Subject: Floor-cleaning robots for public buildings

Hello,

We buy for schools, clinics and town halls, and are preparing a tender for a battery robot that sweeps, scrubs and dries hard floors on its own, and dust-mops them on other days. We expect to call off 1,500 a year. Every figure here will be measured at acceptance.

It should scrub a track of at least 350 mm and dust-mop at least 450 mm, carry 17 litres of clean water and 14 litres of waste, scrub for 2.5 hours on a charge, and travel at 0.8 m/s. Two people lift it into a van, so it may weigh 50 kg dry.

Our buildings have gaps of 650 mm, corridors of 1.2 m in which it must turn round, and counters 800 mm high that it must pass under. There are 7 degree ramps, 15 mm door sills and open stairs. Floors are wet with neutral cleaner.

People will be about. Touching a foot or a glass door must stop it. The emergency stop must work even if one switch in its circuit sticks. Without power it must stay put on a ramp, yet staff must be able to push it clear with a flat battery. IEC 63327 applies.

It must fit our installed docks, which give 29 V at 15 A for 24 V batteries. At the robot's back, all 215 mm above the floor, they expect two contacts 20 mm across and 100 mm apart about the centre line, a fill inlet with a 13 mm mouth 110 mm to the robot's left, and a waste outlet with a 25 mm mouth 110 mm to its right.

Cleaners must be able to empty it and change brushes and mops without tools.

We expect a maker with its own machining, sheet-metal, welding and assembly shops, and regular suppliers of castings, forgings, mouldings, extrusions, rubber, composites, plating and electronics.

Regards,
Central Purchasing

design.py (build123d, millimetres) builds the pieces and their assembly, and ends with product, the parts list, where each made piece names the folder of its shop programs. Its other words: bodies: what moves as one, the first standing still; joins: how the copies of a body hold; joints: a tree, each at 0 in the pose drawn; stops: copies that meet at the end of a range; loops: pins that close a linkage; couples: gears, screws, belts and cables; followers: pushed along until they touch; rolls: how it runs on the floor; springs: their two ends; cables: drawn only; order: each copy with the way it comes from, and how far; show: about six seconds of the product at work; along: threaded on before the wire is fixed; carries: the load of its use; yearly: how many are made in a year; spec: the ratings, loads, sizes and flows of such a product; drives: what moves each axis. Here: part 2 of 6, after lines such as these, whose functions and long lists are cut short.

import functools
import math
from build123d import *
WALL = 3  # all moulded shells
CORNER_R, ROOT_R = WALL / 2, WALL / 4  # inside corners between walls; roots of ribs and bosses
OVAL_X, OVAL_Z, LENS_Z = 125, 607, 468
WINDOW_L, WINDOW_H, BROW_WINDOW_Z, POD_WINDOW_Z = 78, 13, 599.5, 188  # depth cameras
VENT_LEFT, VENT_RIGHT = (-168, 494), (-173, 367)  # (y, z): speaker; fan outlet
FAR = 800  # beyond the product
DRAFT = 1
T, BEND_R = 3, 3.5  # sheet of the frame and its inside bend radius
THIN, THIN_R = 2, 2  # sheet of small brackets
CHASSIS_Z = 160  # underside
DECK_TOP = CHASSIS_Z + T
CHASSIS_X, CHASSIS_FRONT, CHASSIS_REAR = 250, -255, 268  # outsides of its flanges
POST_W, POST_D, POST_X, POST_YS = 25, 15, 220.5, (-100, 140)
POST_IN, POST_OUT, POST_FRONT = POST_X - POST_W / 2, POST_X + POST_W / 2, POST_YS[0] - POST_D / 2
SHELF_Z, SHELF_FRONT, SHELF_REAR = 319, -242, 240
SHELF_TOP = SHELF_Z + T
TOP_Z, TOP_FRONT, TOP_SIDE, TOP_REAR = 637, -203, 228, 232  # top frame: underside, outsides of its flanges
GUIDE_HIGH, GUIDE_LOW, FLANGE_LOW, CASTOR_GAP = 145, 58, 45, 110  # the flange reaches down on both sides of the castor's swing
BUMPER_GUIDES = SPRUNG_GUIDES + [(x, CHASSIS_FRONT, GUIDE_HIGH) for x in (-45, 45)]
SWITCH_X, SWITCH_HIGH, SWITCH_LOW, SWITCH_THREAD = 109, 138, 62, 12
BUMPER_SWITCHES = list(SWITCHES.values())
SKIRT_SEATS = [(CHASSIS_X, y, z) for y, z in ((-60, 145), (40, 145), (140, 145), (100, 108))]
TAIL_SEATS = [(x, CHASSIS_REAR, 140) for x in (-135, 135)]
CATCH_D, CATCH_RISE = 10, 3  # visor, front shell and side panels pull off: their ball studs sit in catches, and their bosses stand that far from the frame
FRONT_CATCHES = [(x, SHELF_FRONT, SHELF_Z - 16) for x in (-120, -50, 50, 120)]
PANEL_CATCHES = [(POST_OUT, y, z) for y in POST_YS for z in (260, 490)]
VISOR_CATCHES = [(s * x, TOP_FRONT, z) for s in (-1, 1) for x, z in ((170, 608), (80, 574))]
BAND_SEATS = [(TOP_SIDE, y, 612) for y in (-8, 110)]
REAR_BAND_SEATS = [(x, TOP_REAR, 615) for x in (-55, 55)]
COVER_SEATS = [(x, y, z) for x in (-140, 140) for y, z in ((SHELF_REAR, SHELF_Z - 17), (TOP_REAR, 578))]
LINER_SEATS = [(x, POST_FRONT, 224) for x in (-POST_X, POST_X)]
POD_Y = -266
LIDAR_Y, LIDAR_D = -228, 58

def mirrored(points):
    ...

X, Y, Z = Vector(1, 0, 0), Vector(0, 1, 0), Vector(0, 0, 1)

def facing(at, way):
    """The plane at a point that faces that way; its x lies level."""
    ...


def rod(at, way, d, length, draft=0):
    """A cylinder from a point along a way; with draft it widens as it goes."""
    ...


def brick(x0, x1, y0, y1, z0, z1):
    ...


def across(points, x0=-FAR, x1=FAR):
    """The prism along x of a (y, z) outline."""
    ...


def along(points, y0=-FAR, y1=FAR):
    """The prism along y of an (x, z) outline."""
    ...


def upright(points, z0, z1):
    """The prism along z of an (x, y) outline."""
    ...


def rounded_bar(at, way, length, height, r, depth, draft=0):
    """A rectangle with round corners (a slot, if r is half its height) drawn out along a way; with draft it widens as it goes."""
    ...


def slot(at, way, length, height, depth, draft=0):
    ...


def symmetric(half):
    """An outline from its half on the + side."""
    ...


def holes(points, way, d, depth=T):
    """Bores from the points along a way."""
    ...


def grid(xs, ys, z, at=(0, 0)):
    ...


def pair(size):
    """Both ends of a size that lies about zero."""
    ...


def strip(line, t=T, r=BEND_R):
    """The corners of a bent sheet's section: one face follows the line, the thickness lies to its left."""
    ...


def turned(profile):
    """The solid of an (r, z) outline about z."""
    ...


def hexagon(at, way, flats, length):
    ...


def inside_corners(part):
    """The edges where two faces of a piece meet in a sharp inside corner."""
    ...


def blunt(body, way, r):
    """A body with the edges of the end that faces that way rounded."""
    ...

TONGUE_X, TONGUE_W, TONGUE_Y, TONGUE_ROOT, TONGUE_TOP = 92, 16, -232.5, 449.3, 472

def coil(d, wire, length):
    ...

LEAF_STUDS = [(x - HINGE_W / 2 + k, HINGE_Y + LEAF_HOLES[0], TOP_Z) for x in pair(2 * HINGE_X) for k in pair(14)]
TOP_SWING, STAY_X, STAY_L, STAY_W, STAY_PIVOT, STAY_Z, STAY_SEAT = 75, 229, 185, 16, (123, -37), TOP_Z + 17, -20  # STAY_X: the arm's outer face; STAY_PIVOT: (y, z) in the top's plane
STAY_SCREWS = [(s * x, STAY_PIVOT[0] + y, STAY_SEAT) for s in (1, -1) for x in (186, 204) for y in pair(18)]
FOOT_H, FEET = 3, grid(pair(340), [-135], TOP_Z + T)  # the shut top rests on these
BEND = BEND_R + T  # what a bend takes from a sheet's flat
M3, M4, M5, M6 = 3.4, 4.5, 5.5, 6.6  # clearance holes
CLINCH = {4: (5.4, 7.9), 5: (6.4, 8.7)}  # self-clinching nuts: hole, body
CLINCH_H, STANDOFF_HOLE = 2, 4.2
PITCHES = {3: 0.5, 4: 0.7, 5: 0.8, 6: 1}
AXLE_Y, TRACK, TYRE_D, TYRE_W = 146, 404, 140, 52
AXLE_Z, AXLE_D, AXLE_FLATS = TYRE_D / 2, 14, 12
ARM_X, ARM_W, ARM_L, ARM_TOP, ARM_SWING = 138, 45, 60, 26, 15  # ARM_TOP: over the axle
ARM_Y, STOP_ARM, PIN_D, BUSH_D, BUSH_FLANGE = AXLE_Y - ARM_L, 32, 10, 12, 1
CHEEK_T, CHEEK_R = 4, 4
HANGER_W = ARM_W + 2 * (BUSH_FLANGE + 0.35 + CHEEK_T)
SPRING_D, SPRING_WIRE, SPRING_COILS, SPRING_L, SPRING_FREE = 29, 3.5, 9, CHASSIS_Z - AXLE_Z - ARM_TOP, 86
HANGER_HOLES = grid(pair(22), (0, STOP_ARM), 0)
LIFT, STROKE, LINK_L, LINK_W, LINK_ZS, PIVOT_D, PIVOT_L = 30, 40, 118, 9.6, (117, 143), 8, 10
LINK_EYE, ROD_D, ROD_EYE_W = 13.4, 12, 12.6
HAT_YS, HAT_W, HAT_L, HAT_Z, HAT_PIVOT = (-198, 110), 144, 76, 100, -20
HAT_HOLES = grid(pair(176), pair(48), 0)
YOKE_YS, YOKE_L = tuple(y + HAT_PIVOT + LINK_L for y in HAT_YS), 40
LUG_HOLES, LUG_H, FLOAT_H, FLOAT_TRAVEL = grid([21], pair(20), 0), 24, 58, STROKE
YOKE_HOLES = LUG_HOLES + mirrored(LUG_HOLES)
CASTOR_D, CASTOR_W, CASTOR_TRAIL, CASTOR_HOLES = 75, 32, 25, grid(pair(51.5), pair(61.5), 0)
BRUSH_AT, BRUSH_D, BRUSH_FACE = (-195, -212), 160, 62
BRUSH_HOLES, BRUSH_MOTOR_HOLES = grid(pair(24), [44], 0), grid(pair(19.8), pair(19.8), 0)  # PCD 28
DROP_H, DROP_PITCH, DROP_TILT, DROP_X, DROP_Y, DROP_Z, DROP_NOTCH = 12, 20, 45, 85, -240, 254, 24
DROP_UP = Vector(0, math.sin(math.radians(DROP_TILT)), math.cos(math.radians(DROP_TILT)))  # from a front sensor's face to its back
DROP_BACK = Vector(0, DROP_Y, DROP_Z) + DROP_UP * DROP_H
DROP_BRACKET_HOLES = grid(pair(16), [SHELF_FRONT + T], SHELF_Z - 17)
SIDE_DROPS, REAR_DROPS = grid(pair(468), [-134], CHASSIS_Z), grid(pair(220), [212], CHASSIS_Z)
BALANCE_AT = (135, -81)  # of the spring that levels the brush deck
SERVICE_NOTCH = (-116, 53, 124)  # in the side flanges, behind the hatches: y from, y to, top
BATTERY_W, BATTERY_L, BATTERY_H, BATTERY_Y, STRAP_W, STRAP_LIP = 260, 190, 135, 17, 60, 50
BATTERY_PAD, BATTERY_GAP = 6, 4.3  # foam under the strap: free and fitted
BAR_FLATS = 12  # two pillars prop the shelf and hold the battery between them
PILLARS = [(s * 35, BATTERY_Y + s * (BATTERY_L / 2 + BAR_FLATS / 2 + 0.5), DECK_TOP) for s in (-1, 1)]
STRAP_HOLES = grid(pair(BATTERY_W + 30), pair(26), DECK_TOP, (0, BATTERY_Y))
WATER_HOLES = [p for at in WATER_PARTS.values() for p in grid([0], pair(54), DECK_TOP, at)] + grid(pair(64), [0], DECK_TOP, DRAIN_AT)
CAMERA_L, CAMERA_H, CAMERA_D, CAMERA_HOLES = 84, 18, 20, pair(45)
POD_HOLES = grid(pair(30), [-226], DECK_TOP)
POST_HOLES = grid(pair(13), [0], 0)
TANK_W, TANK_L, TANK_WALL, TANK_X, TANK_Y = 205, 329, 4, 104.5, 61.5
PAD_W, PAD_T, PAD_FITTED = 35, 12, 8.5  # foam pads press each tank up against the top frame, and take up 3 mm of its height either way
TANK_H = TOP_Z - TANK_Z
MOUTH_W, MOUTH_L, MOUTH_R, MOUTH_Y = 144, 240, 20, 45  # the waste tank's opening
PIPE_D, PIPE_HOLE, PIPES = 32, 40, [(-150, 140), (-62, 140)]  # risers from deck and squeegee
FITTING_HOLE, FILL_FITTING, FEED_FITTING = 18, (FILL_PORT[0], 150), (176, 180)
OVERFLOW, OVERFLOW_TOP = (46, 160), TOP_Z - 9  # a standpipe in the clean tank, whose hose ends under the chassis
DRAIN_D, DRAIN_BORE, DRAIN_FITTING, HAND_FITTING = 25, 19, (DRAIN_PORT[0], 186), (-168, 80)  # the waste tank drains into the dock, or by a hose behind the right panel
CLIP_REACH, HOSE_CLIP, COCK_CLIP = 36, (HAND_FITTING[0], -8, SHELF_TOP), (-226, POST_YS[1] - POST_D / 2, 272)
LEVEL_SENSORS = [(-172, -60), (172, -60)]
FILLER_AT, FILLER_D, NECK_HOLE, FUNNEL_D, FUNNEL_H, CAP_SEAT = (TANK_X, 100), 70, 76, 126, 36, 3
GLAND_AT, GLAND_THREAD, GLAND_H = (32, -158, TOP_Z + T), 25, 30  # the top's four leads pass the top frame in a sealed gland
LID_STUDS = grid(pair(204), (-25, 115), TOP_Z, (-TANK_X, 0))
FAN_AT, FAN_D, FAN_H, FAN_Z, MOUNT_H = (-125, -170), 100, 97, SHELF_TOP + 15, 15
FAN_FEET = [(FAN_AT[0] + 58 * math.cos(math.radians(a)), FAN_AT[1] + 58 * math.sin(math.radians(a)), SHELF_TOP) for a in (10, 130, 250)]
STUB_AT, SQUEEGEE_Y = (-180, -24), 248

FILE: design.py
LIDAR_TOP, LIDAR_HOLES, LIDAR_HANGER_HOLES = 256, grid(pair(30), pair(30), 0, (0, LIDAR_Y)), grid(pair(30), [-172], SHELF_TOP)
SHELF_BOLTS = [(POST_OUT, y, z) for y in POST_YS for z in (SHELF_Z - 17, SHELF_Z - 37)]
# Electronics stand on the bulkhead: middle (x, z), size, pitch of the screws
BULKHEAD_Y = POST_FRONT - T
BULKHEAD_SCREWS = [(x, BULKHEAD_Y, z) for x in pair(2 * POST_X) for z in (360, 595)]
BOARD_T, BOARD_R, STANDOFF_H = 1.6, 3, 9
PROPS, PROP_L = [(x, BULKHEAD_Y, 464) for x in pair(2 * TONGUE_X)], BULKHEAD_Y - TONGUE_Y - FOOT_H  # they back the front shell and the visor
POWER_BOARD, CONTROL_BOARD = ((22, 402), (150, 110), (140, 100)), ((22, 530), (150, 100), (140, 90))
COMPUTER, WHEEL_DRIVER, BRUSH_DRIVER = ((-140, 535), (110, 100), (90, 112)), ((155, 395), (90, 84), (70, 96)), ((132, 535), (60, 90), (40, 102))
SPEAKER_X, SPEAKER_HOLES, SPEAKER_FEET = 214, pair(42), [(194, BULKHEAD_Y, VENT_LEFT[1] + z) for z in pair(36)]
BROW_ANGLE, BROW_CAMERA = 40, (0, -238, 600.3)  # the upper depth camera looks down; the middle of its face
SONAR_HOLE, SONAR_LEADS = 14, [(x, TOP_FRONT, OVAL_Z) for x in pair(2 * OVAL_X)]
BROW_HOLES = [(x, TOP_FRONT, 573) for x in pair(40)]


def on_bulkhead(unit):
    (x, z), _, (across_pitch, up_pitch) = unit
    return [(x + u, BULKHEAD_Y, z + v) for u in pair(across_pitch) for v in pair(up_pitch)]


def moved(points, x=0, y=0, z=0):
    return [(p[0] + x, p[1] + y, p[2] + z) for p in points]


HAT_SCREWS = [p for y in HAT_YS for p in moved(HAT_HOLES, 0, y, DECK_TOP)]
HANGER_SCREWS = [p for x in (ARM_X, -ARM_X) for p in moved(HANGER_HOLES, x, ARM_Y, DECK_TOP)]
POST_PLACES = [(x, y, DECK_TOP) for x in (POST_X, -POST_X) for y in POST_YS]
POST_SCREWS = [p for x, y, _ in POST_PLACES for p in moved(POST_HOLES, x, y, CHASSIS_Z)]
DROP_SCREWS = [p for k in pair(DROP_PITCH) for p in moved(SIDE_DROPS, 0, k, T) + moved(REAR_DROPS, k, 0, T)]
DROP_BRACKET_SCREWS = [p for x in pair(2 * DROP_X) for p in moved(DROP_BRACKET_HOLES, x, -T)]
SPRING_SEATS = grid(pair(2 * ARM_X), [AXLE_Y], DECK_TOP)
CASED_UNITS = {"Computer": COMPUTER, "Wheel driver": WHEEL_DRIVER, "Brush driver": BRUSH_DRIVER}
UNIT_STUDS = SPEAKER_FEET + [p for unit in CASED_UNITS.values() for p in on_bulkhead(unit)]
MIDDLE_POSTS = [(-16, -50), (-16, 30)]  # (u, v) on the power board: they bear the push on its fuses and plugs
BOARD_POSTS = on_bulkhead(POWER_BOARD) + on_bulkhead(CONTROL_BOARD) + [(POWER_BOARD[0][0] + u, BULKHEAD_Y, POWER_BOARD[0][1] + v) for u, v in MIDDLE_POSTS]
# Self-clinching nuts of each sheet piece: size, places on the face where the screws go in, the screws' way, the sheet's thickness
NUTS = {"Chassis": [(5, STRAP_HOLES, -Z, T), (4, WATER_HOLES + POD_HOLES, -Z, T)],
        "Shelf": [(4, COVER_SEATS[::2], -Y, T), (5, moved(SHELF_BOLTS, -POST_W), -X, T), (5, mirrored(moved(SHELF_BOLTS, -POST_W)), X, T)],
        "Top frame": [(4, BROW_HOLES, Y, T), (4, COVER_SEATS[1::2], -Y, T)],
        "Wheel cheek": [(5, moved(HANGER_HOLES[2:], 0, -STOP_ARM / 2, CHASSIS_Z - AXLE_Z), -Z, CHEEK_T)],
        "Link hat": [(5, moved(HAT_HOLES, z=CHASSIS_Z), -Z, T)],
        "Brush hanger": [(5, moved(BRUSH_HOLES, z=CHASSIS_Z), -Z, T)],
        "Drop bracket": [(4, DROP_BRACKET_HOLES, Y, THIN)],
        "Stay bracket": [(4, moved(STAY_SCREWS[:4], y=-STAY_PIVOT[0]), -Z, THIN)],
        "Lidar hanger": [(4, moved(LIDAR_HANGER_HOLES, z=-T), -Z, THIN)]}
# Windows for the harness and the air hose, each lined with an edge strip: middle of its underside, length, width
CHUTES = {"Chassis": [((-105, -125, CHASSIS_Z), 60, 50), ((146, -125, CHASSIS_Z), 90, 50), ((-150, 205, CHASSIS_Z), 36, 40), ((150, 205, CHASSIS_Z), 36, 40)],
          "Shelf": [((-40, -165, SHELF_Z), 26, 64), ((110, -165, SHELF_Z), 144, 64)], "Top frame": [((FAN_AT[0], -148, TOP_Z), 52, 86)]}


def nut_holes(name):
    return [bore for d, points, way, t in NUTS[name] for bore in holes(points, way, CLINCH[d][0], t)]


def chutes(name):
    return [window(*at, length, width) for at, length, width in CHUTES[name]]


# ---------------------------------------------------------------- frame
def window(x, y, z, length, width, r=8):
    return rounded_bar((x, y, z - 1), Z, length, width, r, T + 2)


def make_chassis():
    front, side, rear, low = CHASSIS_FRONT + BEND, CHASSIS_X - BEND, CHASSIS_REAR - BEND, DECK_TOP - 64
    with BuildPart() as chassis:
        add(upright(symmetric([(165, front, 10), (218, -222, 20), (side, -170), (side, 170), (222, 228, 20), (180, rear)]), CHASSIS_Z, DECK_TOP))
        add(across(strip([(front, DECK_TOP), (CHASSIS_FRONT, DECK_TOP), (CHASSIS_FRONT, FLANGE_LOW)]), *pair(300)))
        add(along(symmetric([(CASTOR_GAP / 2, 0), (CASTOR_GAP / 2, low, 12)])), mode=Mode.SUBTRACT)
        for s in (-1, 1):
            add(along(strip([(s * side, DECK_TOP), (s * CHASSIS_X, DECK_TOP), (s * CHASSIS_X, low)][::-s]), *pair(320)))
            add(across(strip([(CHASSIS_REAR, 128), (CHASSIS_REAR, DECK_TOP), (rear, DECK_TOP)]), s * 105, s * 165))
        y0, y1, top = SERVICE_NOTCH
        add(across([(y0, 0), (y0, top, 6), (y1, top, 6), (y1, 0)]), mode=Mode.SUBTRACT)
        add([window(ACTUATOR_MOTOR_X / 2, y, CHASSIS_Z, 70, 44) for y in YOKE_YS], mode=Mode.SUBTRACT)  # for the actuators
        add([window(-8, SQUEEGEE_Y, CHASSIS_Z, 60, 70), window(*STUB_AT, CHASSIS_Z, 50, 66, 20)], mode=Mode.SUBTRACT)  # suction hoses
        add([*chutes("Chassis"), window(0, 5, CHASSIS_Z, 70, 130)], mode=Mode.SUBTRACT)
        add(holes(HAT_SCREWS + HANGER_SCREWS + moved(BRUSH_HOLES, *BRUSH_AT, DECK_TOP) + moved(POST_SCREWS, z=T) + PILLARS, -Z, M5) + holes(DROP_SCREWS, -Z, M3), mode=Mode.SUBTRACT)
        add(nut_holes("Chassis") + holes(SPRING_SEATS, -Z, M6) + holes([(*BALANCE_AT, DECK_TOP)], -Z, 5) + holes([(*OVERFLOW, DECK_TOP)], -Z, PIPE_HOLE), mode=Mode.SUBTRACT)
        add(holes(BUMPER_GUIDES, Y, M6) + holes(BUMPER_SWITCHES, Y, SWITCH_THREAD + 0.2), mode=Mode.SUBTRACT)
        add(holes(TAIL_SEATS, -Y, M4) + holes(SKIRT_SEATS, -X, M4) + holes(mirrored(SKIRT_SEATS), X, M4), mode=Mode.SUBTRACT)
    return chassis.part


POST_L, POST_THREAD = TOP_Z - DECK_TOP, 12
POST_ENDS = [(p, Z) for p in POST_HOLES] + [((0, 0, POST_L), -Z)]
POST_CROSS_HOLES = [((POST_W / 2, 0, z - DECK_TOP), d) for (_, _, z), d in zip(PANEL_CATCHES[:2] + SHELF_BOLTS[:2], (CATCH_D, CATCH_D, M5, M5))]
POST_FACE_HOLES = [(0, -POST_D / 2, z - DECK_TOP) for _, _, z in BULKHEAD_SCREWS[:2] + LINER_SEATS[:1]]
POST_CLIP_HOLE = (COCK_CLIP[0] + POST_X, -POST_D / 2, COCK_CLIP[2] - DECK_TOP)


def blind_thread(at, way, d, length):
    """The thread, and the drilled hole that runs on under it."""
    core, depth = d - PITCHES[d], length + 1.5 * PITCHES[d]
    return Location(facing(at, way)) * turned([(0, 0), (d / 2, 0), (d / 2, length), (core / 2, length), (core / 2, depth), (0, depth + 0.3 * core)])


def post(front):
    """Stands on z = 0. The front ones carry the bulkhead and the slot liner too, a rear one the drain cock's clip."""
    with BuildPart() as bar:
        Box(POST_W, POST_D, POST_L, align=(Align.CENTER, Align.CENTER, Align.MIN))
        add([blind_thread(p, way, 5, POST_THREAD) for p, way in POST_ENDS], mode=Mode.SUBTRACT)
        add([rod(p, -X, d, POST_W) for p, d in POST_CROSS_HOLES], mode=Mode.SUBTRACT)
        add(holes(POST_FACE_HOLES, Y, 4, POST_D) if front else holes([POST_CLIP_HOLE], Y, M5, POST_D), mode=Mode.SUBTRACT)
    return bar.part


def make_front_post():
    return post(front=True)


def make_rear_post():
    return post(front=False)


PILLAR_L = SHELF_Z - DECK_TOP
PILLAR_ENDS, PROP_ENDS = [((0, 0, 0), Z), ((0, 0, PILLAR_L), -Z)], [((0, 0, 0), Z)]


def hexagon_bar(length, ends):
    with BuildPart() as bar:
        with BuildSketch():
            RegularPolygon(BAR_FLATS / 2, 6, major_radius=False)
        extrude(amount=length)
        add([blind_thread(p, way, 5, POST_THREAD) for p, way in ends], mode=Mode.SUBTRACT)
    return bar.part


def make_pillar():
    return hexagon_bar(PILLAR_L, PILLAR_ENDS)


def make_visor_prop():
    return hexagon_bar(PROP_L, PROP_ENDS)


def make_shelf():
    front, side, rear, low = SHELF_FRONT + BEND, POST_IN - BEND, SHELF_REAR - BEND, SHELF_TOP - 32
    with BuildPart() as shelf:
        add(upright(symmetric([(165, front, 5), (side, -205, 10), (side, 205, 10), (170, rear, 5)]), SHELF_Z, SHELF_TOP))
        add(across(strip([(front, SHELF_TOP), (SHELF_FRONT, SHELF_TOP), (SHELF_FRONT, low)]), *pair(300)))
        add(across(strip([(SHELF_REAR, low), (SHELF_REAR, SHELF_TOP), (rear, SHELF_TOP)]), *pair(310)))
        for s in (-1, 1):
            add(along(strip([(s * side, SHELF_TOP), (s * POST_IN, SHELF_TOP), (s * POST_IN, low - 18)][::-s]), -135, 165))
        add(across([(-86, 0), (-86, SHELF_TOP - 16, 5), (120, SHELF_TOP - 16, 5), (120, 0)]), mode=Mode.SUBTRACT)  # the battery slides out under it
        add(holes([(*p, SHELF_TOP) for p in (*PIPES, OVERFLOW, DRAIN_FITTING, HAND_FITTING)], -Z, PIPE_HOLE + 12) + holes([HOSE_CLIP], -Z, M5), mode=Mode.SUBTRACT)
        add(holes([(*p, SHELF_TOP) for p in (FILL_FITTING, FEED_FITTING, *LEVEL_SENSORS)], -Z, FITTING_HOLE + 11), mode=Mode.SUBTRACT)
        add(chutes("Shelf") + nut_holes("Shelf") + holes(FRONT_CATCHES, Y, CATCH_D) + holes(moved(PILLARS, z=PILLAR_L), Z, M5), mode=Mode.SUBTRACT)
        add(holes([p for y in YOKE_YS for p in moved(LUG_HOLES, 0, y, SHELF_TOP)], -Z, M5) + holes(LIDAR_HANGER_HOLES + FAN_FEET, -Z, M4), mode=Mode.SUBTRACT)
        add(holes(DROP_BRACKET_SCREWS, Y, M4), mode=Mode.SUBTRACT)
    return shelf.part


def make_bulkhead():
    with BuildPart() as plate:
        add(along(symmetric([(POST_OUT, SHELF_TOP + 8, 6), (POST_OUT, TOP_Z - 8, 6)]), BULKHEAD_Y, POST_FRONT))
        add(holes(BULKHEAD_SCREWS, Y, M4) + holes(UNIT_STUDS, Y, 4) + holes(PROPS, Y, 5) + holes(BOARD_POSTS, Y, STANDOFF_HOLE), mode=Mode.SUBTRACT)
        add(rounded_bar((FAN_AT[0] - 10, BULKHEAD_Y - 1, 405), Y, 120, 100, 12, T + 2), mode=Mode.SUBTRACT)  # behind the fan
    return plate.part


def make_top_frame():
    top, front, side, rear = TOP_Z + T, TOP_FRONT + BEND, TOP_SIDE - BEND, TOP_REAR - BEND
    with BuildPart() as frame:
        add(upright(symmetric([(190, front), (POST_OUT, -140, 20), (POST_OUT, -40, 4), (side, -32), (side, 124), (POST_OUT, 127), (POST_OUT, 165, 20), (175, rear)]), TOP_Z, top))
        add(across(strip([(front, top), (TOP_FRONT, top), (TOP_FRONT, 562)]), *pair(366)))
        add(across(strip([(TOP_REAR, 566), (TOP_REAR, top), (rear, top)]), *pair(320)))
        for s in (-1, 1):
            add(along(strip([(s * side, top), (s * TOP_SIDE, top), (s * TOP_SIDE, 600)][::-s]), -22, 120))
        add(window(-TANK_X, MOUTH_Y, TOP_Z, MOUTH_W + 32, MOUTH_L + 32, MOUTH_R + 16), mode=Mode.SUBTRACT)
        add([*chutes("Top frame"), *holes([GLAND_AT], -Z, GLAND_THREAD + 0.2), window(TANK_X, -30, TOP_Z, 140, 90, 16)], mode=Mode.SUBTRACT)  # air hose, harness, lightness
        add(holes([(*FILLER_AT, top)], -Z, FUNNEL_D + 6) + holes([(x, y, top) for x, y, _ in POST_PLACES], -Z, M5), mode=Mode.SUBTRACT)
        add(holes(LEAF_STUDS, Z, 4) + holes(LID_STUDS, Z, 5), mode=Mode.SUBTRACT)
        add(holes(SONAR_LEADS, Y, SONAR_HOLE), mode=Mode.SUBTRACT)
        add(holes(VISOR_CATCHES, Y, CATCH_D) + holes(REAR_BAND_SEATS, -Y, M4) + nut_holes("Top frame"), mode=Mode.SUBTRACT)
        add(holes(BAND_SEATS, -X, M4) + holes(mirrored(BAND_SEATS), X, M4), mode=Mode.SUBTRACT)
    return frame.part


def make_battery_strap():
    """About the battery's middle."""
    half, top = BATTERY_W / 2 + 0.8, BATTERY_H + BATTERY_GAP
    with BuildPart() as strap:
        add(along(strip([(half - STRAP_LIP, top), (half, top), (half, 0), (half + 23, 0)], THIN, THIN_R), *pair(STRAP_W)))
        add(holes(moved(STRAP_HOLES[2:], 0, -BATTERY_Y, -DECK_TOP), Z, M5, THIN), mode=Mode.SUBTRACT)
    return strap.part


PAD_SIZE = (STRAP_LIP - 8, STRAP_W - 4, 3)


def make_battery_pad():
    with BuildPart() as pad:
        with BuildSketch():
            RectangleRounded(*PAD_SIZE)
        extrude(amount=BATTERY_PAD)
    return pad.part


TANK_PAD_SIZE = (PAD_W, PAD_W, 3)


def make_tank_pad():
    """Closed-cell foam, drawn at its free thickness."""
    with BuildPart() as pad:
        with BuildSketch():
            RectangleRounded(*TANK_PAD_SIZE)
        extrude(amount=PAD_T)
    return pad.part


def make_drop_bracket():
    """Hangs behind the shelf's front flange, and tilts its sensor forward."""
    down, (_, y, z) = DROP_UP.cross(X), DROP_BRACKET_HOLES[0]
    tip, knee = DROP_BACK + down * 7, DROP_BACK + down * ((y - DROP_BACK.Y) / down.Y)
    with BuildPart() as bracket:
        add(across(strip([(y, z + 8), (y, knee.Z), (tip.Y, tip.Z)], THIN, THIN_R), *pair(32)))
        add(holes([DROP_BACK + X * x for x in pair(DROP_PITCH)], DROP_UP, M3, THIN) + nut_holes("Drop bracket"), mode=Mode.SUBTRACT)
    return bracket.part


def make_lidar_hanger():
    web = LIDAR_Y + 36
    with BuildPart() as hanger:
        add(across(strip([(LIDAR_Y - 24, LIDAR_TOP), (web, LIDAR_TOP), (web, SHELF_Z - THIN), (web + 30, SHELF_Z - THIN)], THIN, THIN_R), *pair(48)))
        add(holes(moved(LIDAR_HOLES, z=LIDAR_TOP), Z, M3, THIN) + holes([(0, LIDAR_Y, LIDAR_TOP)], Z, 14, THIN) + nut_holes("Lidar hanger"), mode=Mode.SUBTRACT)
    return hanger.part


POD_CAMERA = (0, POD_Y + WALL + 0.5, POD_WINDOW_Z)


def make_pod_bracket():
    back = POD_CAMERA[1] + CAMERA_D
    with BuildPart() as bracket:
        add(across(strip([(back, POD_WINDOW_Z + 9), (back, DECK_TOP), (back + 26, DECK_TOP)], THIN, THIN_R), *pair(60)))
        add(holes([(x, back, POD_WINDOW_Z) for x in CAMERA_HOLES], Y, M3, THIN) + holes(POD_HOLES, Z, M4, THIN), mode=Mode.SUBTRACT)
    return bracket.part


BROW_BACK = Vector(0, math.cos(math.radians(BROW_ANGLE)), math.sin(math.radians(BROW_ANGLE)))  # from the camera's face to its back


def make_brow_bracket():
    back, down, y = Vector(BROW_CAMERA) + BROW_BACK * CAMERA_D, BROW_BACK.cross(X), TOP_FRONT - THIN
    tip, knee = back - down * 7, back + down * ((y - back.Y) / down.Y)
    with BuildPart() as bracket:
        add(across(strip([(tip.Y, tip.Z), (y, knee.Z), (y, BROW_HOLES[0][2] - 8)], THIN, THIN_R), *pair(60)))
        add(holes([back + X * x for x in CAMERA_HOLES], BROW_BACK, M3, THIN) + holes(BROW_HOLES, -Y, M4, THIN), mode=Mode.SUBTRACT)
    return bracket.part


def make_speaker_bracket():
    y, z = VENT_LEFT
    with BuildPart() as bracket:
        add(upright(strip([(SPEAKER_X, y - 31), (SPEAKER_X, BULKHEAD_Y), (SPEAKER_X - 32, BULKHEAD_Y)], THIN, THIN_R), z - 31, z + 31))
        add(holes([(SPEAKER_X, y, z)], -X, 44, THIN) + holes([(SPEAKER_X, y + u, z + v) for u in SPEAKER_HOLES for v in SPEAKER_HOLES], -X, M3, THIN), mode=Mode.SUBTRACT)
        add(holes(SPEAKER_FEET, -Y, M4, THIN), mode=Mode.SUBTRACT)
    return bracket.part


def board(unit):
    _, size, pitch = unit
    with BuildPart() as plate:
        with BuildSketch():
            RectangleRounded(*size, BOARD_R)
            with GridLocations(*pitch, 2, 2):
                Circle(1.6, mode=Mode.SUBTRACT)
        extrude(amount=BOARD_T)
    return plate.part


MAIN_FUSE, DOCK_FUSE = (50, -30), (0, -42)


def make_power_board():
    with BuildPart() as plate:
        add(board(POWER_BOARD))
        with Locations(MAIN_FUSE, DOCK_FUSE):  # for the pegs of the fuse holders
            Hole(1.2)
        with Locations(*MIDDLE_POSTS):
            Hole(1.6)
    return plate.part


def make_control_board():
    return board(CONTROL_BOARD)


# ---------------------------------------------------------------- running gear
def make_wheel_cheek():
    """Two of them, one turned round, carry an arm between them."""
    half, top, end = HANGER_W / 2, CHASSIS_Z - AXLE_Z, STOP_ARM / 2 + 13
    with BuildPart() as cheek:
        add(along(strip([(half, -14), (half, top), (1, top)], CHEEK_T, CHEEK_R), -end, end))
        add(across(symmetric([(end, top), (end, -14, 12)])), mode=Mode.INTERSECT)
        add(holes(grid([half], pair(STOP_ARM), 0), -X, 6.2, CHEEK_T) + nut_holes("Wheel cheek"), mode=Mode.SUBTRACT)
    return cheek.part


def flatted(at, way, d, flats, length):
    """A round with two flats, above and below."""
    x, y, z = at
    return rod(at, way, d, length) & brick(-FAR, FAR, -FAR, FAR, z - flats / 2, z + flats / 2)


def make_wheel_arm():
    """About its pivot. The second pin runs in the large holes and ends the travel."""
    half, mid = ARM_W / 2, math.radians(ARM_SWING / 2)
    with BuildPart() as arm:
        add(along(strip([(half, -17), (half, ARM_TOP), (-half, ARM_TOP), (-half, -17)]), -13, ARM_L + 18))
        add(across([(-7, ARM_TOP), (-7, 15), (-13, 6), (-13, -17, 10), (ARM_L + 18, -17, 10), (ARM_L + 18, ARM_TOP)]), mode=Mode.INTERSECT)
        add(holes([(half, 0, 0)], -X, BUSH_D, ARM_W) + holes([(half, STOP_ARM * math.cos(mid), -STOP_ARM * math.sin(mid))], -X, round(PIN_D + STOP_ARM * 2 * mid, 1), ARM_W), mode=Mode.SUBTRACT)
        add(flatted((-ARM_W, ARM_L, 0), X, AXLE_D + 0.2, AXLE_FLATS + 0.2, 2 * ARM_W), mode=Mode.SUBTRACT)
        add(holes([(0, ARM_L, ARM_TOP)], -Z, M6), mode=Mode.SUBTRACT)
    return arm.part


PIN_L, PIN_THREAD = HANGER_W - 2 * CHEEK_T, 15


def make_arm_pin():
    """Bright bar h9, clamped between the cheeks by a screw at each end."""
    with BuildPart() as pin:
        Cylinder(PIN_D / 2, PIN_L)
        chamfer(pin.edges().filter_by(GeomType.CIRCLE), 0.5)
        Hole(2.5)
        add([rod((0, 0, s * PIN_L / 2), -Z * s, 6, PIN_THREAD) for s in (-1, 1)], mode=Mode.SUBTRACT)
    return pin.part


SPACER_D, SPACER_BORE, SPACER_L = 20, 14.5, ARM_W - 2 * T - 0.3


def make_axle_spacer():
    with BuildPart() as spacer:
        Cylinder(SPACER_D / 2, SPACER_L)
        chamfer(spacer.edges().filter_by(GeomType.CIRCLE), 0.5)
        Hole(SPACER_BORE / 2)
    return spacer.part


def make_wheel_spring():
    return coil(SPRING_D, SPRING_WIRE, SPRING_L)


def make_link_hat():
    """Hangs under the chassis and carries four links; the front one carries the castor too."""
    half, wing = HAT_W / 2, HAT_W / 2 + 28
    with BuildPart() as hat:
        add(along(strip([(-wing, CHASSIS_Z - T), (-half, CHASSIS_Z - T), (-half, HAT_Z), (half, HAT_Z), (half, CHASSIS_Z - T), (wing, CHASSIS_Z - T)]), *pair(HAT_L)))
        add(holes([(half, HAT_PIVOT, z) for z in LINK_ZS], -X, 6.2, HAT_W), mode=Mode.SUBTRACT)
        add(nut_holes("Link hat") + holes(moved(CASTOR_HOLES, z=HAT_Z), Z, M6), mode=Mode.SUBTRACT)
    return hat.part


def make_link_yoke():
    half, top = HAT_W / 2, LINK_ZS[1] + 10
    with BuildPart() as yoke:
        add(along(strip([(-half, top), (-half, HAT_Z), (half, HAT_Z), (half, top)]), *pair(YOKE_L)))
        add(across(symmetric([(YOKE_L / 2, HAT_Z), (YOKE_L / 2, top, 12)])), mode=Mode.INTERSECT)
        add(holes([(half, 0, z) for z in LINK_ZS], -X, 6.2, HAT_W) + holes(moved(YOKE_HOLES, z=HAT_Z), Z, M5), mode=Mode.SUBTRACT)
    return yoke.part


def lug(face, height, eye):
    top = height + 10
    with BuildPart() as angle:
        add(along(strip([(face, top), (face, 0), (LUG_HOLES[0][0] + 10, 0)]), *pair(38)))
        add(across(symmetric([(19, 0), (19, top, 12)])), mode=Mode.INTERSECT)
        add([eye, *holes(LUG_HOLES, Z, M5)], mode=Mode.SUBTRACT)
    return angle.part


def make_actuator_lug():
    return lug(PIVOT_L / 2, LUG_H, rod((0, 0, LUG_H), X, 6.2, 10))


def make_float_lug():
    """Two of them hang on the ends of the actuator's pin, and its rod runs down between them."""
    play = 0.6
    return lug(ROD_EYE_W / 2 + 0.2, FLOAT_H, slot((0, 0, FLOAT_H - (FLOAT_TRAVEL + play) / 2), X, PIVOT_D + play, FLOAT_TRAVEL + PIVOT_D + play, 12))


def make_link():
    """An I section between two eyes, which run on the shoulder screws; it lies along x."""
    with BuildPart() as link:
        add(slot((LINK_L / 2, 0, LINK_W / 2 - 1), -Z, LINK_L + 12.6, 12.6, LINK_W / 2 - 1, DRAFT))
        add(slot((LINK_L / 2, 0, 1.2), Z, LINK_L + 8.4, 8.4, 5, DRAFT), mode=Mode.SUBTRACT)
        add([rod((x, 0, LINK_W / 2), -Z, LINK_EYE, LINK_W / 2, DRAFT) for x in (0, LINK_L)])
        mirror(about=Plane.XY)
        with Locations((0, 0), (LINK_L, 0)):
            Hole(PIVOT_D / 2 + 0.08)
    return link.part


def make_brush_hanger():
    """About the side brush's axis."""
    web = 26
    with BuildPart() as hanger:
        add(across(strip([(-22, BRUSH_FACE - T), (web, BRUSH_FACE - T), (web, CHASSIS_Z - T), (web + 28, CHASSIS_Z - T)]), *pair(44)))
        add(upright(symmetric([(22, -22, 12), (22, 100)]), 0, CHASSIS_Z), mode=Mode.INTERSECT)
        add(holes([(0, 0, BRUSH_FACE)], -Z, 22.2) + holes(moved(BRUSH_MOTOR_HOLES, z=BRUSH_FACE), -Z, M3) + nut_holes("Brush hanger"), mode=Mode.SUBTRACT)
    return hanger.part


# ---------------------------------------------------------------- brush deck
ROLLER_D, ROLLER_L, ROLLER_YS = 64, 400, (-83, 32)  # sweeping, scrubbing
ROLLER_Z = LIFT + ROLLER_D / 2
HOOD_L, HOOD_FRONT, HOOD_REAR, HOOD_LOW, PLATE_T, PLATE_LOW = ROLLER_L + 10, -126, 69, 38, 4, 36
HOOD_PORTS = [(HOOD_FRONT + 8, 91), (HOOD_REAR - 8, 91), (0.2, 42.5)]  # (y, z) of the screws in its ends; the idler plate takes the first two
# Litter comes in under a soft flap. The roller sweeps it back over a lip and up the ramp, and the roof's slope turns it over the sill into the dust box
INTAKE_Z, RAMP_Y, RAMP_TOP, NOSE_Z, HUMP_Z = LIFT + 24, ROLLER_YS[0] + ROLLER_D / 2 + 1, 88, 106, 118
POCKET_FRONT, POCKET_REAR, POCKET_LOW = RAMP_Y + 2.5, -3.5, HOOD_LOW + 2.5
PARTITION_Y, LITTER_Y, LIP_Y, STEM = POCKET_REAR + 2.5, HOOD_FRONT + 4.4, RAMP_Y - 1.6, 1.6
HOOD_ROOF, HUMP_ROOF, HOOD_THREAD, STUB_HOLE, STUB_H = 3, 4, 12, 30, 26


def tee(y, z, play=0):
    """The head of a rubber strip, or with play its slot, over a foot of the hood; from the rear to the front."""
    stem, head, low, high = STEM / 2 + play, 2 + play, z + 1.9, z + 3.9 + 2 * play
    return [(y + stem, z), (y + stem, low), (y + head, low), (y + head, high, 0.8), (y - head, high, 0.8), (y - head, low), (y - stem, low), (y - stem, z)]


CEILING = HAT_Z - HOOD_ROOF
HOOD = [(HOOD_FRONT, INTAKE_Z, 1), (HOOD_FRONT, HAT_Z, 4), (-64, HAT_Z, 3), (-46, HUMP_Z, 3), (PARTITION_Y, HUMP_Z, 3), (PARTITION_Y, HAT_Z, 1), (HOOD_REAR, HAT_Z, 4),  # outside
        (HOOD_REAR, 42, 1), (66, 42, 1), (66, 86.5, 2), (56.5, 86.5, 4), (56.5, CEILING, 2), (PARTITION_Y, CEILING, 2), (PARTITION_Y, 49.5, 2), (4.3, 44.5, 2), (4.3, HOOD_LOW, 1),  # scrubbing chamber
        *tee(LIP_Y, HOOD_LOW, 0.2), (RAMP_Y - 10.3, HOOD_LOW, 0.6), (RAMP_Y, HOOD_LOW + 10.3, 28), (RAMP_Y, RAMP_TOP, 1),  # ramp
        (POCKET_FRONT, RAMP_TOP, 1), (POCKET_FRONT, POCKET_LOW, 1), (POCKET_REAR, POCKET_LOW, 1), (POCKET_REAR, HUMP_Z - HUMP_ROOF, 2), (POCKET_FRONT + 1.5, HUMP_Z - HUMP_ROOF, 1),  # pocket of the dust box
        (POCKET_FRONT, HUMP_Z - HUMP_ROOF - 1.5, 1), (POCKET_FRONT, NOSE_Z, 0.8),  # a nose shuts the way over its screen
        (-62.8, CEILING, 3), (-113.5, CEILING, 2), (-113.5, 86.5, 4), (-123, 86.5, 2), (-123, 62, 1), (-117.3, 60.2, 1.5), (-117.3, INTAKE_Z, 1), *tee(LITTER_Y, INTAKE_Z, 0.2)]  # sweeping chamber
STRIP_L = HOOD_L - 1
LITTER_FLAP = [*tee(LITTER_Y, INTAKE_Z), (LITTER_Y - 0.4, LIFT + 10), (LITTER_Y + 0.4, LIFT + 10)]
RAMP_LIP = [*tee(LIP_Y, HOOD_LOW), (LIP_Y - STEM / 2, 37.6), (-60.6, 37.6, 2), (-71.5, 30.9), (-71.5, 30.2), (-70, 30.2), (-60, 35.9, 2), (LIP_Y + STEM / 2, 35.9, 1)]
# Both motors sit at the right end. With the deck on the floor, this spring presses its left end with 24 N, which brings the load to the rollers' middle
BALANCE_D, BALANCE_WIRE, BALANCE_COILS, BALANCE_L, BALANCE_FREE = 32, 2.2, 10, CHASSIS_Z - HAT_Z, 117
SPRAY_D, SPRAY_WALL, SPRAY_AT, SPRAY_X, SPRAY_R, SPRAY_TOP, SPRAY_END = 6, 1, (6.5, 89), 190, 12, 122, -HOOD_L / 2 - PLATE_T - 8
SPRAY_HOLE = 9
JETS = [165 - 50 * k for k in range(8)]
BELT_PITCH, BELT_W, BELT_TEETH, SMALL_TEETH, LARGE_TEETH, BELT_SPAN = 3, 9, 71, 20, 40, 60.75  # HTD 3M
MOTOR_Z, MOTOR_W, MOTOR_HOLES = ROLLER_Z + BELT_SPAN, 42, [(u, v) for u in pair(31) for v in pair(31)]  # NEMA 17
DRIVE_X = -HOOD_L / 2  # the drive plate's inner face; the pieces of a drive are built along z from there
PULLEY_Z, BEARING_BORE, BEARING_D, BEARING_W = -6.5, 10, 22, 6
HOUSING_L, HOUSING_PILOT, HOUSING_HOLES = 18, 26, [(17 * math.cos(math.radians(a)), 17 * math.sin(math.radians(a))) for a in (30, 150, 270)]
DOG_FLATS, DOG_END, SHAFT_END = 13, 36, -27
COVER_OUTLINE, COVER_H = (sum(ROLLER_YS) / 2, 91, 163, 110), 28  # middle y, z, length, height
COVER_EARS = [(COVER_OUTLINE[0] + y, 112) for y in pair(COVER_OUTLINE[2] + 16)]
NUTS["Drive plate"] = [(4, [(DRIVE_X - PLATE_T, *p) for p in COVER_EARS], X, PLATE_T)]

HOOD_SCREWS = [(DRIVE_X, *p) for p in HOOD_PORTS] + [(-DRIVE_X, *p) for p in HOOD_PORTS[:2]]

HOOD_STUDS = [*moved(YOKE_HOLES, 0, YOKE_YS[0], CEILING), (*BALANCE_AT, CEILING)]
PLATE_NOSE = [(HOOD_FRONT, INTAKE_Z - 4, 6), (HOOD_FRONT + 14, PLATE_LOW, 6)]  # both end plates ride up over a sill


def make_deck_hood():
    """An extrusion with both roller chambers, and between them the ramp and the dust box's pocket."""
    with BuildPart() as hood:
        add(across(HOOD, *pair(HOOD_L)))
        add([blind_thread((x, y, z), X * -math.copysign(1, x), 4, HOOD_THREAD) for x, y, z in HOOD_SCREWS], mode=Mode.SUBTRACT)
        add(holes(HOOD_STUDS, Z, 5, HOOD_ROOF) + holes([(*STUB_AT, HUMP_Z)], -Z, STUB_HOLE, HUMP_ROOF), mode=Mode.SUBTRACT)
        add(holes([(SPRAY_X, SPRAY_AT[0], HAT_Z)], -Z, SPRAY_HOLE), mode=Mode.SUBTRACT)
    return hood.part


def rubber_strip(section):
    """Slides into its slot from the hood's end."""
    with BuildPart() as rubber:
        add(across(section, *pair(STRIP_L)))
    return rubber.part


def make_litter_flap():
    return rubber_strip(LITTER_FLAP)


def make_ramp_lip():
    return rubber_strip(RAMP_LIP)


def make_balance_spring():
    return coil(BALANCE_D, BALANCE_WIRE, BALANCE_L)


def make_drive_plate():
    x, top = DRIVE_X - PLATE_T, MOTOR_Z + 26
    with BuildPart() as plate:
        add(across([*PLATE_NOSE, (HOOD_REAR + 2, PLATE_LOW, 4), (HOOD_REAR + 2, top, 20), (HOOD_FRONT, top, 20)], x, DRIVE_X))
        add(holes([(x, *p) for p in HOOD_PORTS], X, M4, PLATE_T) + nut_holes("Drive plate") + holes([(x, *SPRAY_AT)], X, SPRAY_D + 0.2, PLATE_T), mode=Mode.SUBTRACT)
        for y in ROLLER_YS:
            add(holes([(x, y, ROLLER_Z)], X, HOUSING_PILOT + 0.1, PLATE_T) + holes([(x, y + u, ROLLER_Z + v) for u, v in HOUSING_HOLES], X, M3, PLATE_T), mode=Mode.SUBTRACT)
            add([slot((x - 1, y + u, MOTOR_Z + v), X, d, d + 2, PLATE_T + 2) for u, v, d in [(0, 0, 22.4), *[(*p, M3) for p in MOTOR_HOLES]]], mode=Mode.SUBTRACT)  # slots to tighten the belt
    return plate.part


BOX_LEDGE = 2.5


def make_idler_plate():
    """The dust box lifts over the ledge of its window and draws out through the left hatch. The rollers come out with the plate, by two thumb screws."""
    x, top, (y0, y1) = -DRIVE_X, HAT_Z - 1, (POCKET_FRONT - 0.5, POCKET_REAR + 0.5)
    with BuildPart() as plate:
        add(across([*PLATE_NOSE, (HOOD_REAR, PLATE_LOW, 4), (HOOD_REAR, top, 4), (y1 + 6, top, 4), (y1 + 6, HUMP_Z + 1, 6), (y0 - 4, HUMP_Z + 1, 6), (y0 - 24, top, 6), (HOOD_FRONT, top, 4)], x, x + PLATE_T))
        add(across([(y, z, 1) for y, z in ((y0, POCKET_LOW + BOX_LEDGE), (y1, POCKET_LOW + BOX_LEDGE), (y1, HUMP_Z - 5), (y0, HUMP_Z - 5))]), mode=Mode.SUBTRACT)
        add(holes([(x, *p) for p in HOOD_PORTS[:2]], X, M4, PLATE_T) + holes([(x, y, ROLLER_Z) for y in ROLLER_YS], X, M5, PLATE_T), mode=Mode.SUBTRACT)
    return plate.part


HOUSING_OUT = [(HOUSING_PILOT / 2 - 0.5, -PLATE_T), (HOUSING_PILOT / 2, 0.5 - PLATE_T), (HOUSING_PILOT / 2, 0), (20.5, 0), (20.5, 4), (14, 4), (14, HOUSING_L - 0.5), (13.5, HOUSING_L)]
HOUSING_WAIST, BEARING_SEAT = 19.5, BEARING_D - 0.01  # a light press


def make_bearing_housing():
    r, low, high = BEARING_SEAT / 2, BEARING_W - PLATE_T, HOUSING_L - BEARING_W
    with BuildPart() as housing:
        add(turned([*HOUSING_OUT, (r + 0.4, HOUSING_L), (r, HOUSING_L - 0.4), (r, high), (HOUSING_WAIST / 2, high), (HOUSING_WAIST / 2, low), (r, low), (r, 0.4 - PLATE_T), (r + 0.4, -PLATE_T)]))
        add([rod((u, v, 0), Z, 3, 4) for u, v in HOUSING_HOLES], mode=Mode.SUBTRACT)
    return housing.part


CLIP_D, CLIP_T = 8, 1  # DIN 6799
SHAFT_GROOVE, SHAFT_FLAT = -PLATE_T - 0.1, (9, -18)  # the flat's thickness, and where it ends
SHAFT = [(4.5, SHAFT_END), (5, SHAFT_END + 0.5), (5, SHAFT_GROOVE - CLIP_T - 0.05), (CLIP_D / 2, SHAFT_GROOVE - CLIP_T - 0.05), (CLIP_D / 2, SHAFT_GROOVE), (5, SHAFT_GROOVE),
         (5, HOUSING_L), (6.4, HOUSING_L), (6.4, HOUSING_L + 2), (8, HOUSING_L + 2), (8, DOG_END - 2), (6, DOG_END)]


def make_roller_shaft():
    """Turned from hexagon bar, which stays as the roller's drive dog."""
    with BuildPart() as shaft:
        add(turned([(0, SHAFT_END), *SHAFT, (0, DOG_END)]))
        add(hexagon((0, 0, SHAFT_END), Z, DOG_FLATS, DOG_END - SHAFT_END), mode=Mode.INTERSECT)
        add(brick(-6, 6, SHAFT_FLAT[0] - BEARING_BORE / 2, 6, SHAFT_END, SHAFT_FLAT[1]), mode=Mode.SUBTRACT)
    return shaft.part


IDLER_SHOULDER = 7
IDLER_PIN = [(6.5, 0), (6.5, IDLER_SHOULDER), (4.99, IDLER_SHOULDER), (4.99, IDLER_SHOULDER + 10), (4, IDLER_SHOULDER + 12)]


def make_idler_pin():
    with BuildPart() as pin:
        add(turned([(2.5, 0), *IDLER_PIN, (2.5, IDLER_PIN[-1][1])]))
    return pin.part


def cover_room(inset):
    y, z, length, height = COVER_OUTLINE
    return blunt(rounded_bar((y, z, COVER_H - inset), -Z, length - 2 * inset - 1, height - 2 * inset - 1, 12 - inset, COVER_H - inset, DRAFT), Z, 3 - inset)


def make_belt_cover():
    """Built open side down: x and y are the deck's y and z."""
    with BuildPart() as cover:
        add(cover_room(0))
        add([rounded_bar((y + math.copysign(3, -y), z, 0), Z, 17, 12, 4, 2.5) for y, z in COVER_EARS])
        add(cover_room(2), mode=Mode.SUBTRACT)
        add(holes([(*p, 0) for p in COVER_EARS], Z, M4, 2.5), mode=Mode.SUBTRACT)
    return cover.part


BOX_AT, BOX_L, BOX_W, BOX_H, BOX_WALL = (0, (POCKET_FRONT + POCKET_REAR) / 2, POCKET_LOW), HOOD_L - 4, POCKET_REAR - POCKET_FRONT - 3, 66.5, 1.8
BOX_SILL, LOOP_L = RAMP_TOP - POCKET_LOW - 0.5, 30


def box_room(inset):
    return rounded_bar((0, 0, inset), Z, BOX_L - 2 * inset, BOX_W - 2 * inset, 4 - inset, BOX_H - inset, DRAFT / 2)


def box_window():
    return along(symmetric([(BOX_L / 2 - 7, BOX_SILL, 4), (BOX_L / 2 - 5, BOX_H + 1)]), -FAR, 0)


def make_dust_box():
    """Open above, under its screen, and in front, to the sweeping roller; it holds 0.7 litres under its sill. A finger loop stands out through the idler plate."""
    with BuildPart() as box:
        add(box_room(0))
        add(rounded_bar((BOX_L / 2 + LOOP_L / 2 - 10, 0, BOX_H), -Z, LOOP_L + 20, LOOP_L, 10, 2.5))
        add(box_room(BOX_WALL), mode=Mode.SUBTRACT)
        add([box_window(), rod((BOX_L / 2 + LOOP_L / 2 + 1, 0, BOX_H), -Z, 19, 3)], mode=Mode.SUBTRACT)
    return box.part


DUST_SCREEN_T, DUST_SLOT, DUST_SLOT_PITCH = 1.5, (44, 1.2), (48, 2.8)


def make_dust_screen():
    """The dust box's lid. Litter and fluff stay under it; fine dust goes on to the waste tank and its filter."""
    length, width = BOX_L - 2 * BOX_WALL + 0.5, BOX_W - 2 * BOX_WALL + 0.5
    rim = rounded_bar((0, 0, 0), -Z, length, width, 2.5, 4, -DRAFT).cut(rounded_bar((0, 0, 0), -Z, length - 2.6, width - 2.6, 1.2, 4, DRAFT), Pos(0, 0, -BOX_H) * box_window())
    with BuildPart() as screen:
        add([rounded_bar((0, 0, 0), Z, BOX_L + 1, BOX_W + 1, 4.5, DUST_SCREEN_T), rim])
        with BuildSketch():
            with GridLocations(*DUST_SLOT_PITCH, 8, 11):
                SlotOverall(*DUST_SLOT)
        extrude(amount=DUST_SCREEN_T, mode=Mode.SUBTRACT)
    return screen.part


STUB = [(STUB_HOLE / 2 - 0.5, -HUMP_ROOF), (STUB_HOLE / 2 - 0.03, 0.5 - HUMP_ROOF), (STUB_HOLE / 2 - 0.03, 0), (17.5, 0), (17.5, 3), (PIPE_D / 2, 3), (PIPE_D / 2, STUB_H - 3), (PIPE_D / 2 - 1, STUB_H)]
STUB_BORE = 26


def make_hose_stub():
    with BuildPart() as stub:
        add(turned([(STUB_BORE / 2, -HUMP_ROOF), *STUB, (STUB_BORE / 2, STUB_H)]))
    return stub.part


def bent_tube(points, r, d, wall):
    with BuildPart() as tube:
        with BuildLine() as path:
            FilletPolyline(*points, radius=r)
        with BuildSketch(facing(points[0], Vector(points[1]) - Vector(points[0]))):
            Circle(d / 2)
            Circle(d / 2 - wall, mode=Mode.SUBTRACT)
        sweep(path=path.line)
    return tube.part


def make_spray_pipe():
    y, z = SPRAY_AT
    with BuildPart() as pipe:
        add(bent_tube([(SPRAY_END, y, z), (SPRAY_X, y, z), (SPRAY_X, y, SPRAY_TOP)], SPRAY_R, SPRAY_D, SPRAY_WALL))
        add([rod((x, y, z), -Z, 1, SPRAY_D) for x in JETS], mode=Mode.SUBTRACT)
    return pipe.part


# ---------------------------------------------------------------- rear tool: squeegee, and the mop behind it
MOP_L, MOP_W, MOP_Y, MOP_TOP, MOP_PAD, SOLE_T = 492, 72, 309, 84, 8, 2
MOP_R, MOP_HEM, MOP_SHOULDER = 27, 4, 28
MOP_Z = LIFT + MOP_PAD + SOLE_T
MOP_KNOBS = grid(pair(200), [MOP_Y + 2], HAT_Z)
SQUEEGEE_R, SQUEEGEE_L, SQUEEGEE_W, SQUEEGEE_LOW, SQUEEGEE_TOP = 2000, 440, 22, 50, 80
BLADE_T, CLAMP_T, CLAMP_Z, CLAMP_BOLTS, SQUEEGEE_POSTS = 3, 1.5, 66, (-200, -130, -60, 60, 130, 200), (-106, 106)
END_LOW, INSERT_L = LIFT + 2, 8  # its end walls reach down between the blades, and close the chamber


def on_bow(s, out=0, z=0):
    """The point s along the squeegee's middle line, and that far behind it."""
    a = s / SQUEEGEE_R
    return Vector((SQUEEGEE_R + out) * math.sin(a), SQUEEGEE_Y - SQUEEGEE_R + (SQUEEGEE_R + out) * math.cos(a), z)


SQUEEGEE_KNOBS = [tuple(on_bow(s, 0, HAT_Z)) for s in SQUEEGEE_POSTS]


def bow_way(s):
    return on_bow(s, 1) - on_bow(s)


def bow_wire(front, rear, length, z):
    a, b = ([on_bow(s, out, z) for s in (-length / 2, 0, length / 2)] for out in (front, rear))
    return Wire([Edge.make_three_point_arc(*a), Edge.make_line(a[2], b[2]), Edge.make_three_point_arc(*b[::-1]), Edge.make_line(b[0], a[0])])


def bow_body(inset, top):
    """The squeegee's body, or with an inset its channel; the walls thin toward the floor."""
    lean = (top - SQUEEGEE_LOW) * math.tan(math.radians(0.55)) * (-1 if inset else 1)
    return Solid.make_loft([bow_wire(k - SQUEEGEE_W / 2, SQUEEGEE_W / 2 - k, SQUEEGEE_L - 2 * k, z) for k, z in ((inset + lean, SQUEEGEE_LOW), (inset, top))], ruled=True)


def squeegee_bore():
    return rod((0, SQUEEGEE_Y, SQUEEGEE_TOP + 2.5), Z, 26, 50, DRAFT / 2)


def squeegee_throat():
    return slot((0, SQUEEGEE_Y, SQUEEGEE_TOP - 4), Z, 24, 15, 7, -DRAFT / 2)


def end_wall(side):
    """Drafted, and bevelled below to ride over a joint in the floor."""
    levels = ((SQUEEGEE_LOW + 1, 0.4, 2.6, 10.6), (END_LOW + 3, 0.55, 2.45, 10.45), (END_LOW, 0.6, 2.4, 7))  # z, both faces from the end, half width
    wires = [Wire.make_polygon([on_bow(side * (SQUEEGEE_L / 2 - k), out, z) for k, out in ((a, -half), (a, half), (b, half), (b, -half))]) for z, a, b, half in levels]
    return Solid.make_loft(wires, ruled=True)


def squeegee_moulding():
    with BuildPart() as body:
        add(bow_body(0, SQUEEGEE_TOP))
        add(rod((0, SQUEEGEE_Y, SQUEEGEE_TOP + 44), -Z, PIPE_D - 0.6, 44, DRAFT / 2))
        add([rod(on_bow(s, 0, HAT_Z - T), -Z, 12, HAT_Z - T - SQUEEGEE_TOP, DRAFT) for s in SQUEEGEE_POSTS])  # towers for the brass inserts
        ribs = [rounded_bar(on_bow(s + 6, 0, CLAMP_Z - 5), Z, 2, 30, 0.5, 20, DRAFT / 2) for s in CLAMP_BOLTS]
        add(bow_body(2.9, SQUEEGEE_TOP - 3), mode=Mode.SUBTRACT)
        fillet(inside_corners(body.part).filter_by_position(Axis.Z, SQUEEGEE_LOW, SQUEEGEE_TOP - 1), CORNER_R)
        add([rib & bow_body(1, SQUEEGEE_TOP - 1) for rib in ribs])
        fillet(inside_corners(body.part).filter_by_position(Axis.Z, SQUEEGEE_LOW, SQUEEGEE_TOP - 1), ROOT_R)
        add([squeegee_bore(), squeegee_throat()], mode=Mode.SUBTRACT)
        add([rod(on_bow(s, 0, HAT_Z - T), -Z, 6, HAT_Z - T - SQUEEGEE_TOP) for s in SQUEEGEE_POSTS], mode=Mode.SUBTRACT)
        add([end_wall(side) for side in (-1, 1)])
    return body.part


def make_squeegee_body():
    with BuildPart() as body:
        add(squeegee_moulding())
        add([rod(on_bow(s, -20, CLAMP_Z), bow_way(s), M4, 40) for s in CLAMP_BOLTS], mode=Mode.SUBTRACT)
    return body.part


BLADE_SEAT = SQUEEGEE_W / 2 - 0.15
BROKEN_EDGE = 0.25  # brushed onto the clamps, which a hand takes off to change the blades
BLADE_LOW = LIFT - 4  # the blades lie over by that much before the mop lands
BLADE_NOTCHES, NOTCH_SIZE = [40 * k for k in range(-5, 6)], (6, 10)
# Each strip on the squeegee: its front face behind the middle line, thickness, lower and upper edge
STRIPS = {"front blade": (-BLADE_SEAT - BLADE_T, BLADE_T, BLADE_LOW, SQUEEGEE_TOP - 2), "rear blade": (BLADE_SEAT, BLADE_T, BLADE_LOW, SQUEEGEE_TOP - 2),
          "front clamp": (-BLADE_SEAT - BLADE_T - CLAMP_T, CLAMP_T, CLAMP_Z - 11, CLAMP_Z + 11), "rear clamp": (BLADE_SEAT + BLADE_T, CLAMP_T, CLAMP_Z - 11, CLAMP_Z + 11)}


def bowed_strip(name, notches=(), broken=0):
    front, t, low, high = STRIPS[name]
    with BuildPart() as sheet:
        extrude(Face(bow_wire(front, front + t, SQUEEGEE_L, low)), amount=high - low, dir=Z)
        if broken:
            chamfer(sheet.edges(), broken)
        add([rod(on_bow(s, -20, CLAMP_Z), bow_way(s), M4, 40) for s in CLAMP_BOLTS], mode=Mode.SUBTRACT)
        for s in notches:
            add(Solid.extrude(Face(Wire.make_polygon([on_bow(s + u, out, low) for u, out in ((-NOTCH_SIZE[0] / 2, -20), (NOTCH_SIZE[0] / 2, -20), (NOTCH_SIZE[0] / 2, 0), (-NOTCH_SIZE[0] / 2, 0))])), Z * NOTCH_SIZE[1]), mode=Mode.SUBTRACT)
    return sheet.part


def make_front_blade():
    """Its notches let water and air in."""
    return bowed_strip("front blade", BLADE_NOTCHES)


def make_rear_blade():
    return bowed_strip("rear blade")


def make_front_clamp():
    return bowed_strip("front clamp", broken=BROKEN_EDGE)


def make_rear_clamp():
    return bowed_strip("rear clamp", broken=BROKEN_EDGE)


def make_tool_carrier():
    y = YOKE_YS[1]
    with BuildPart() as carrier:
        add(upright(symmetric([(62, y - 22, 6), (62, y + 18, 8), (124, y + 24, 8), (124, MOP_Y + 18, 12)]), HAT_Z - T, HAT_Z))
        add(holes([(0, SQUEEGEE_Y, HAT_Z)], -Z, PIPE_D + 3) + holes(SQUEEGEE_KNOBS + MOP_KNOBS, -Z, M5), mode=Mode.SUBTRACT)
        add(holes(moved(YOKE_HOLES, 0, y, HAT_Z), -Z, M5) + [window(0, MOP_Y - 11, HAT_Z - T, 150, 34)], mode=Mode.SUBTRACT)
    return carrier.part


def mop_body(inset):
    with BuildPart() as body:
        add(rounded_bar((0, MOP_Y, MOP_Z), Z, MOP_L - 2 * inset, MOP_W - 2 * inset, MOP_R - inset, MOP_TOP - MOP_Z - inset, -3 * DRAFT))
        fillet(body.edges().group_by(Axis.Z)[-1], 12 - inset)
        front, top = MOP_Y - MOP_W / 2 - 1 + inset, MOP_TOP + 1 - inset
        add(across([(front, 0), (FAR, 0), (FAR, top), (front, top, MOP_SHOULDER - inset)]), mode=Mode.INTERSECT)  # its front rolls over into the top
    return body.part


def make_mop_holder():
    tower = HAT_Z - T - MOP_TOP
    ribs = [rounded_bar((x, MOP_Y, MOP_Z + 20), Z, 1.4, MOP_W + 10, 0.3, 30, DRAFT / 2) for x in (-170, -60, 60, 170)]
    with BuildPart() as holder:
        add(mop_body(0))
        add(mop_body(2.5).cut(*ribs), mode=Mode.SUBTRACT)
        for x, y, _ in MOP_KNOBS:  # towers for the brass inserts
            add(rod((x, y, HAT_Z - T), -Z, 12, tower, DRAFT))
            add(rod((x, y, HAT_Z - T), -Z, 6, tower), mode=Mode.SUBTRACT)
    return holder.part


def make_mop_sole():
    with BuildPart() as sole:
        add(rounded_bar((0, MOP_Y, MOP_Z), -Z, MOP_L, MOP_W, MOP_R, SOLE_T))
    return sole.part


def make_mop_pad():
    with BuildPart() as pad:
        add(rounded_bar((0, MOP_Y, LIFT), Z, MOP_L + 2 * MOP_HEM, MOP_W + 2 * MOP_HEM, MOP_R + MOP_HEM, MOP_PAD))
    return pad.part


# ---------------------------------------------------------------- tanks, air and water
TANK_R, TANK_EDGE = 28, 12
FLUTE_R, FLUTE_DEPTH, FLUTE_PITCH = 20, 10, POST_YS[1] - TANK_Y  # three stiffen each long wall


@functools.cache
def tank_body(inset=0):
    """Stands on z = 0, with draft from its middle. The clean one holds 17.3 litres under its overflow."""
    with BuildPart() as body:
        for way in (Z, -Z):
            add(rounded_bar((0, 0, TANK_H / 2), way, TANK_W - 2 * inset, TANK_L - 2 * inset, TANK_R - inset, TANK_H / 2 - inset, -DRAFT))
        ends = body.edges().group_by(Axis.Z)
        fillet(ends[0] + ends[-1], TANK_EDGE - inset)
        axes = grid(pair(TANK_W + 2 * (FLUTE_R - FLUTE_DEPTH)), (-FLUTE_PITCH, 0, FLUTE_PITCH), TANK_H / 2)
        for way in (Z, -Z):
            add([rod(at, way, 2 * (FLUTE_R + inset), TANK_H / 2, DRAFT) for at in axes], mode=Mode.SUBTRACT)
    return body.part


def in_tank(points, side, z=0):
    return [(x - side * TANK_X, y - TANK_Y, z) for x, y in points]


CLEAN_HOLES = [(p, FITTING_HOLE) for p in in_tank([FILL_FITTING, FEED_FITTING, LEVEL_SENSORS[1]], 1)] + [(p, PIPE_HOLE) for p in in_tank([OVERFLOW], 1)]
WASTE_HOLES = [(p, FITTING_HOLE) for p in in_tank([LEVEL_SENSORS[0]], -1)] + [(p, PIPE_HOLE) for p in in_tank([*PIPES, DRAIN_FITTING, HAND_FITTING], -1)]


def tank(floor_holes, mouth):
    with BuildPart() as vessel:
        add(tank_body())
        add(tank_body(TANK_WALL), mode=Mode.SUBTRACT)
        add([mouth, *[rod(Vector(p) - Z, Z, d, TANK_WALL + 2) for p, d in floor_holes]], mode=Mode.SUBTRACT)
    return vessel.part


def make_clean_tank():
    return tank(CLEAN_HOLES, rod(in_tank([FILLER_AT], 1, TANK_H + 1)[0], -Z, NECK_HOLE, TANK_WALL + 2))


def make_waste_tank():
    return tank(WASTE_HOLES, rounded_bar((0, MOUTH_Y - TANK_Y, TANK_H + 1), -Z, MOUTH_W, MOUTH_L, MOUTH_R, TANK_WALL + 2))
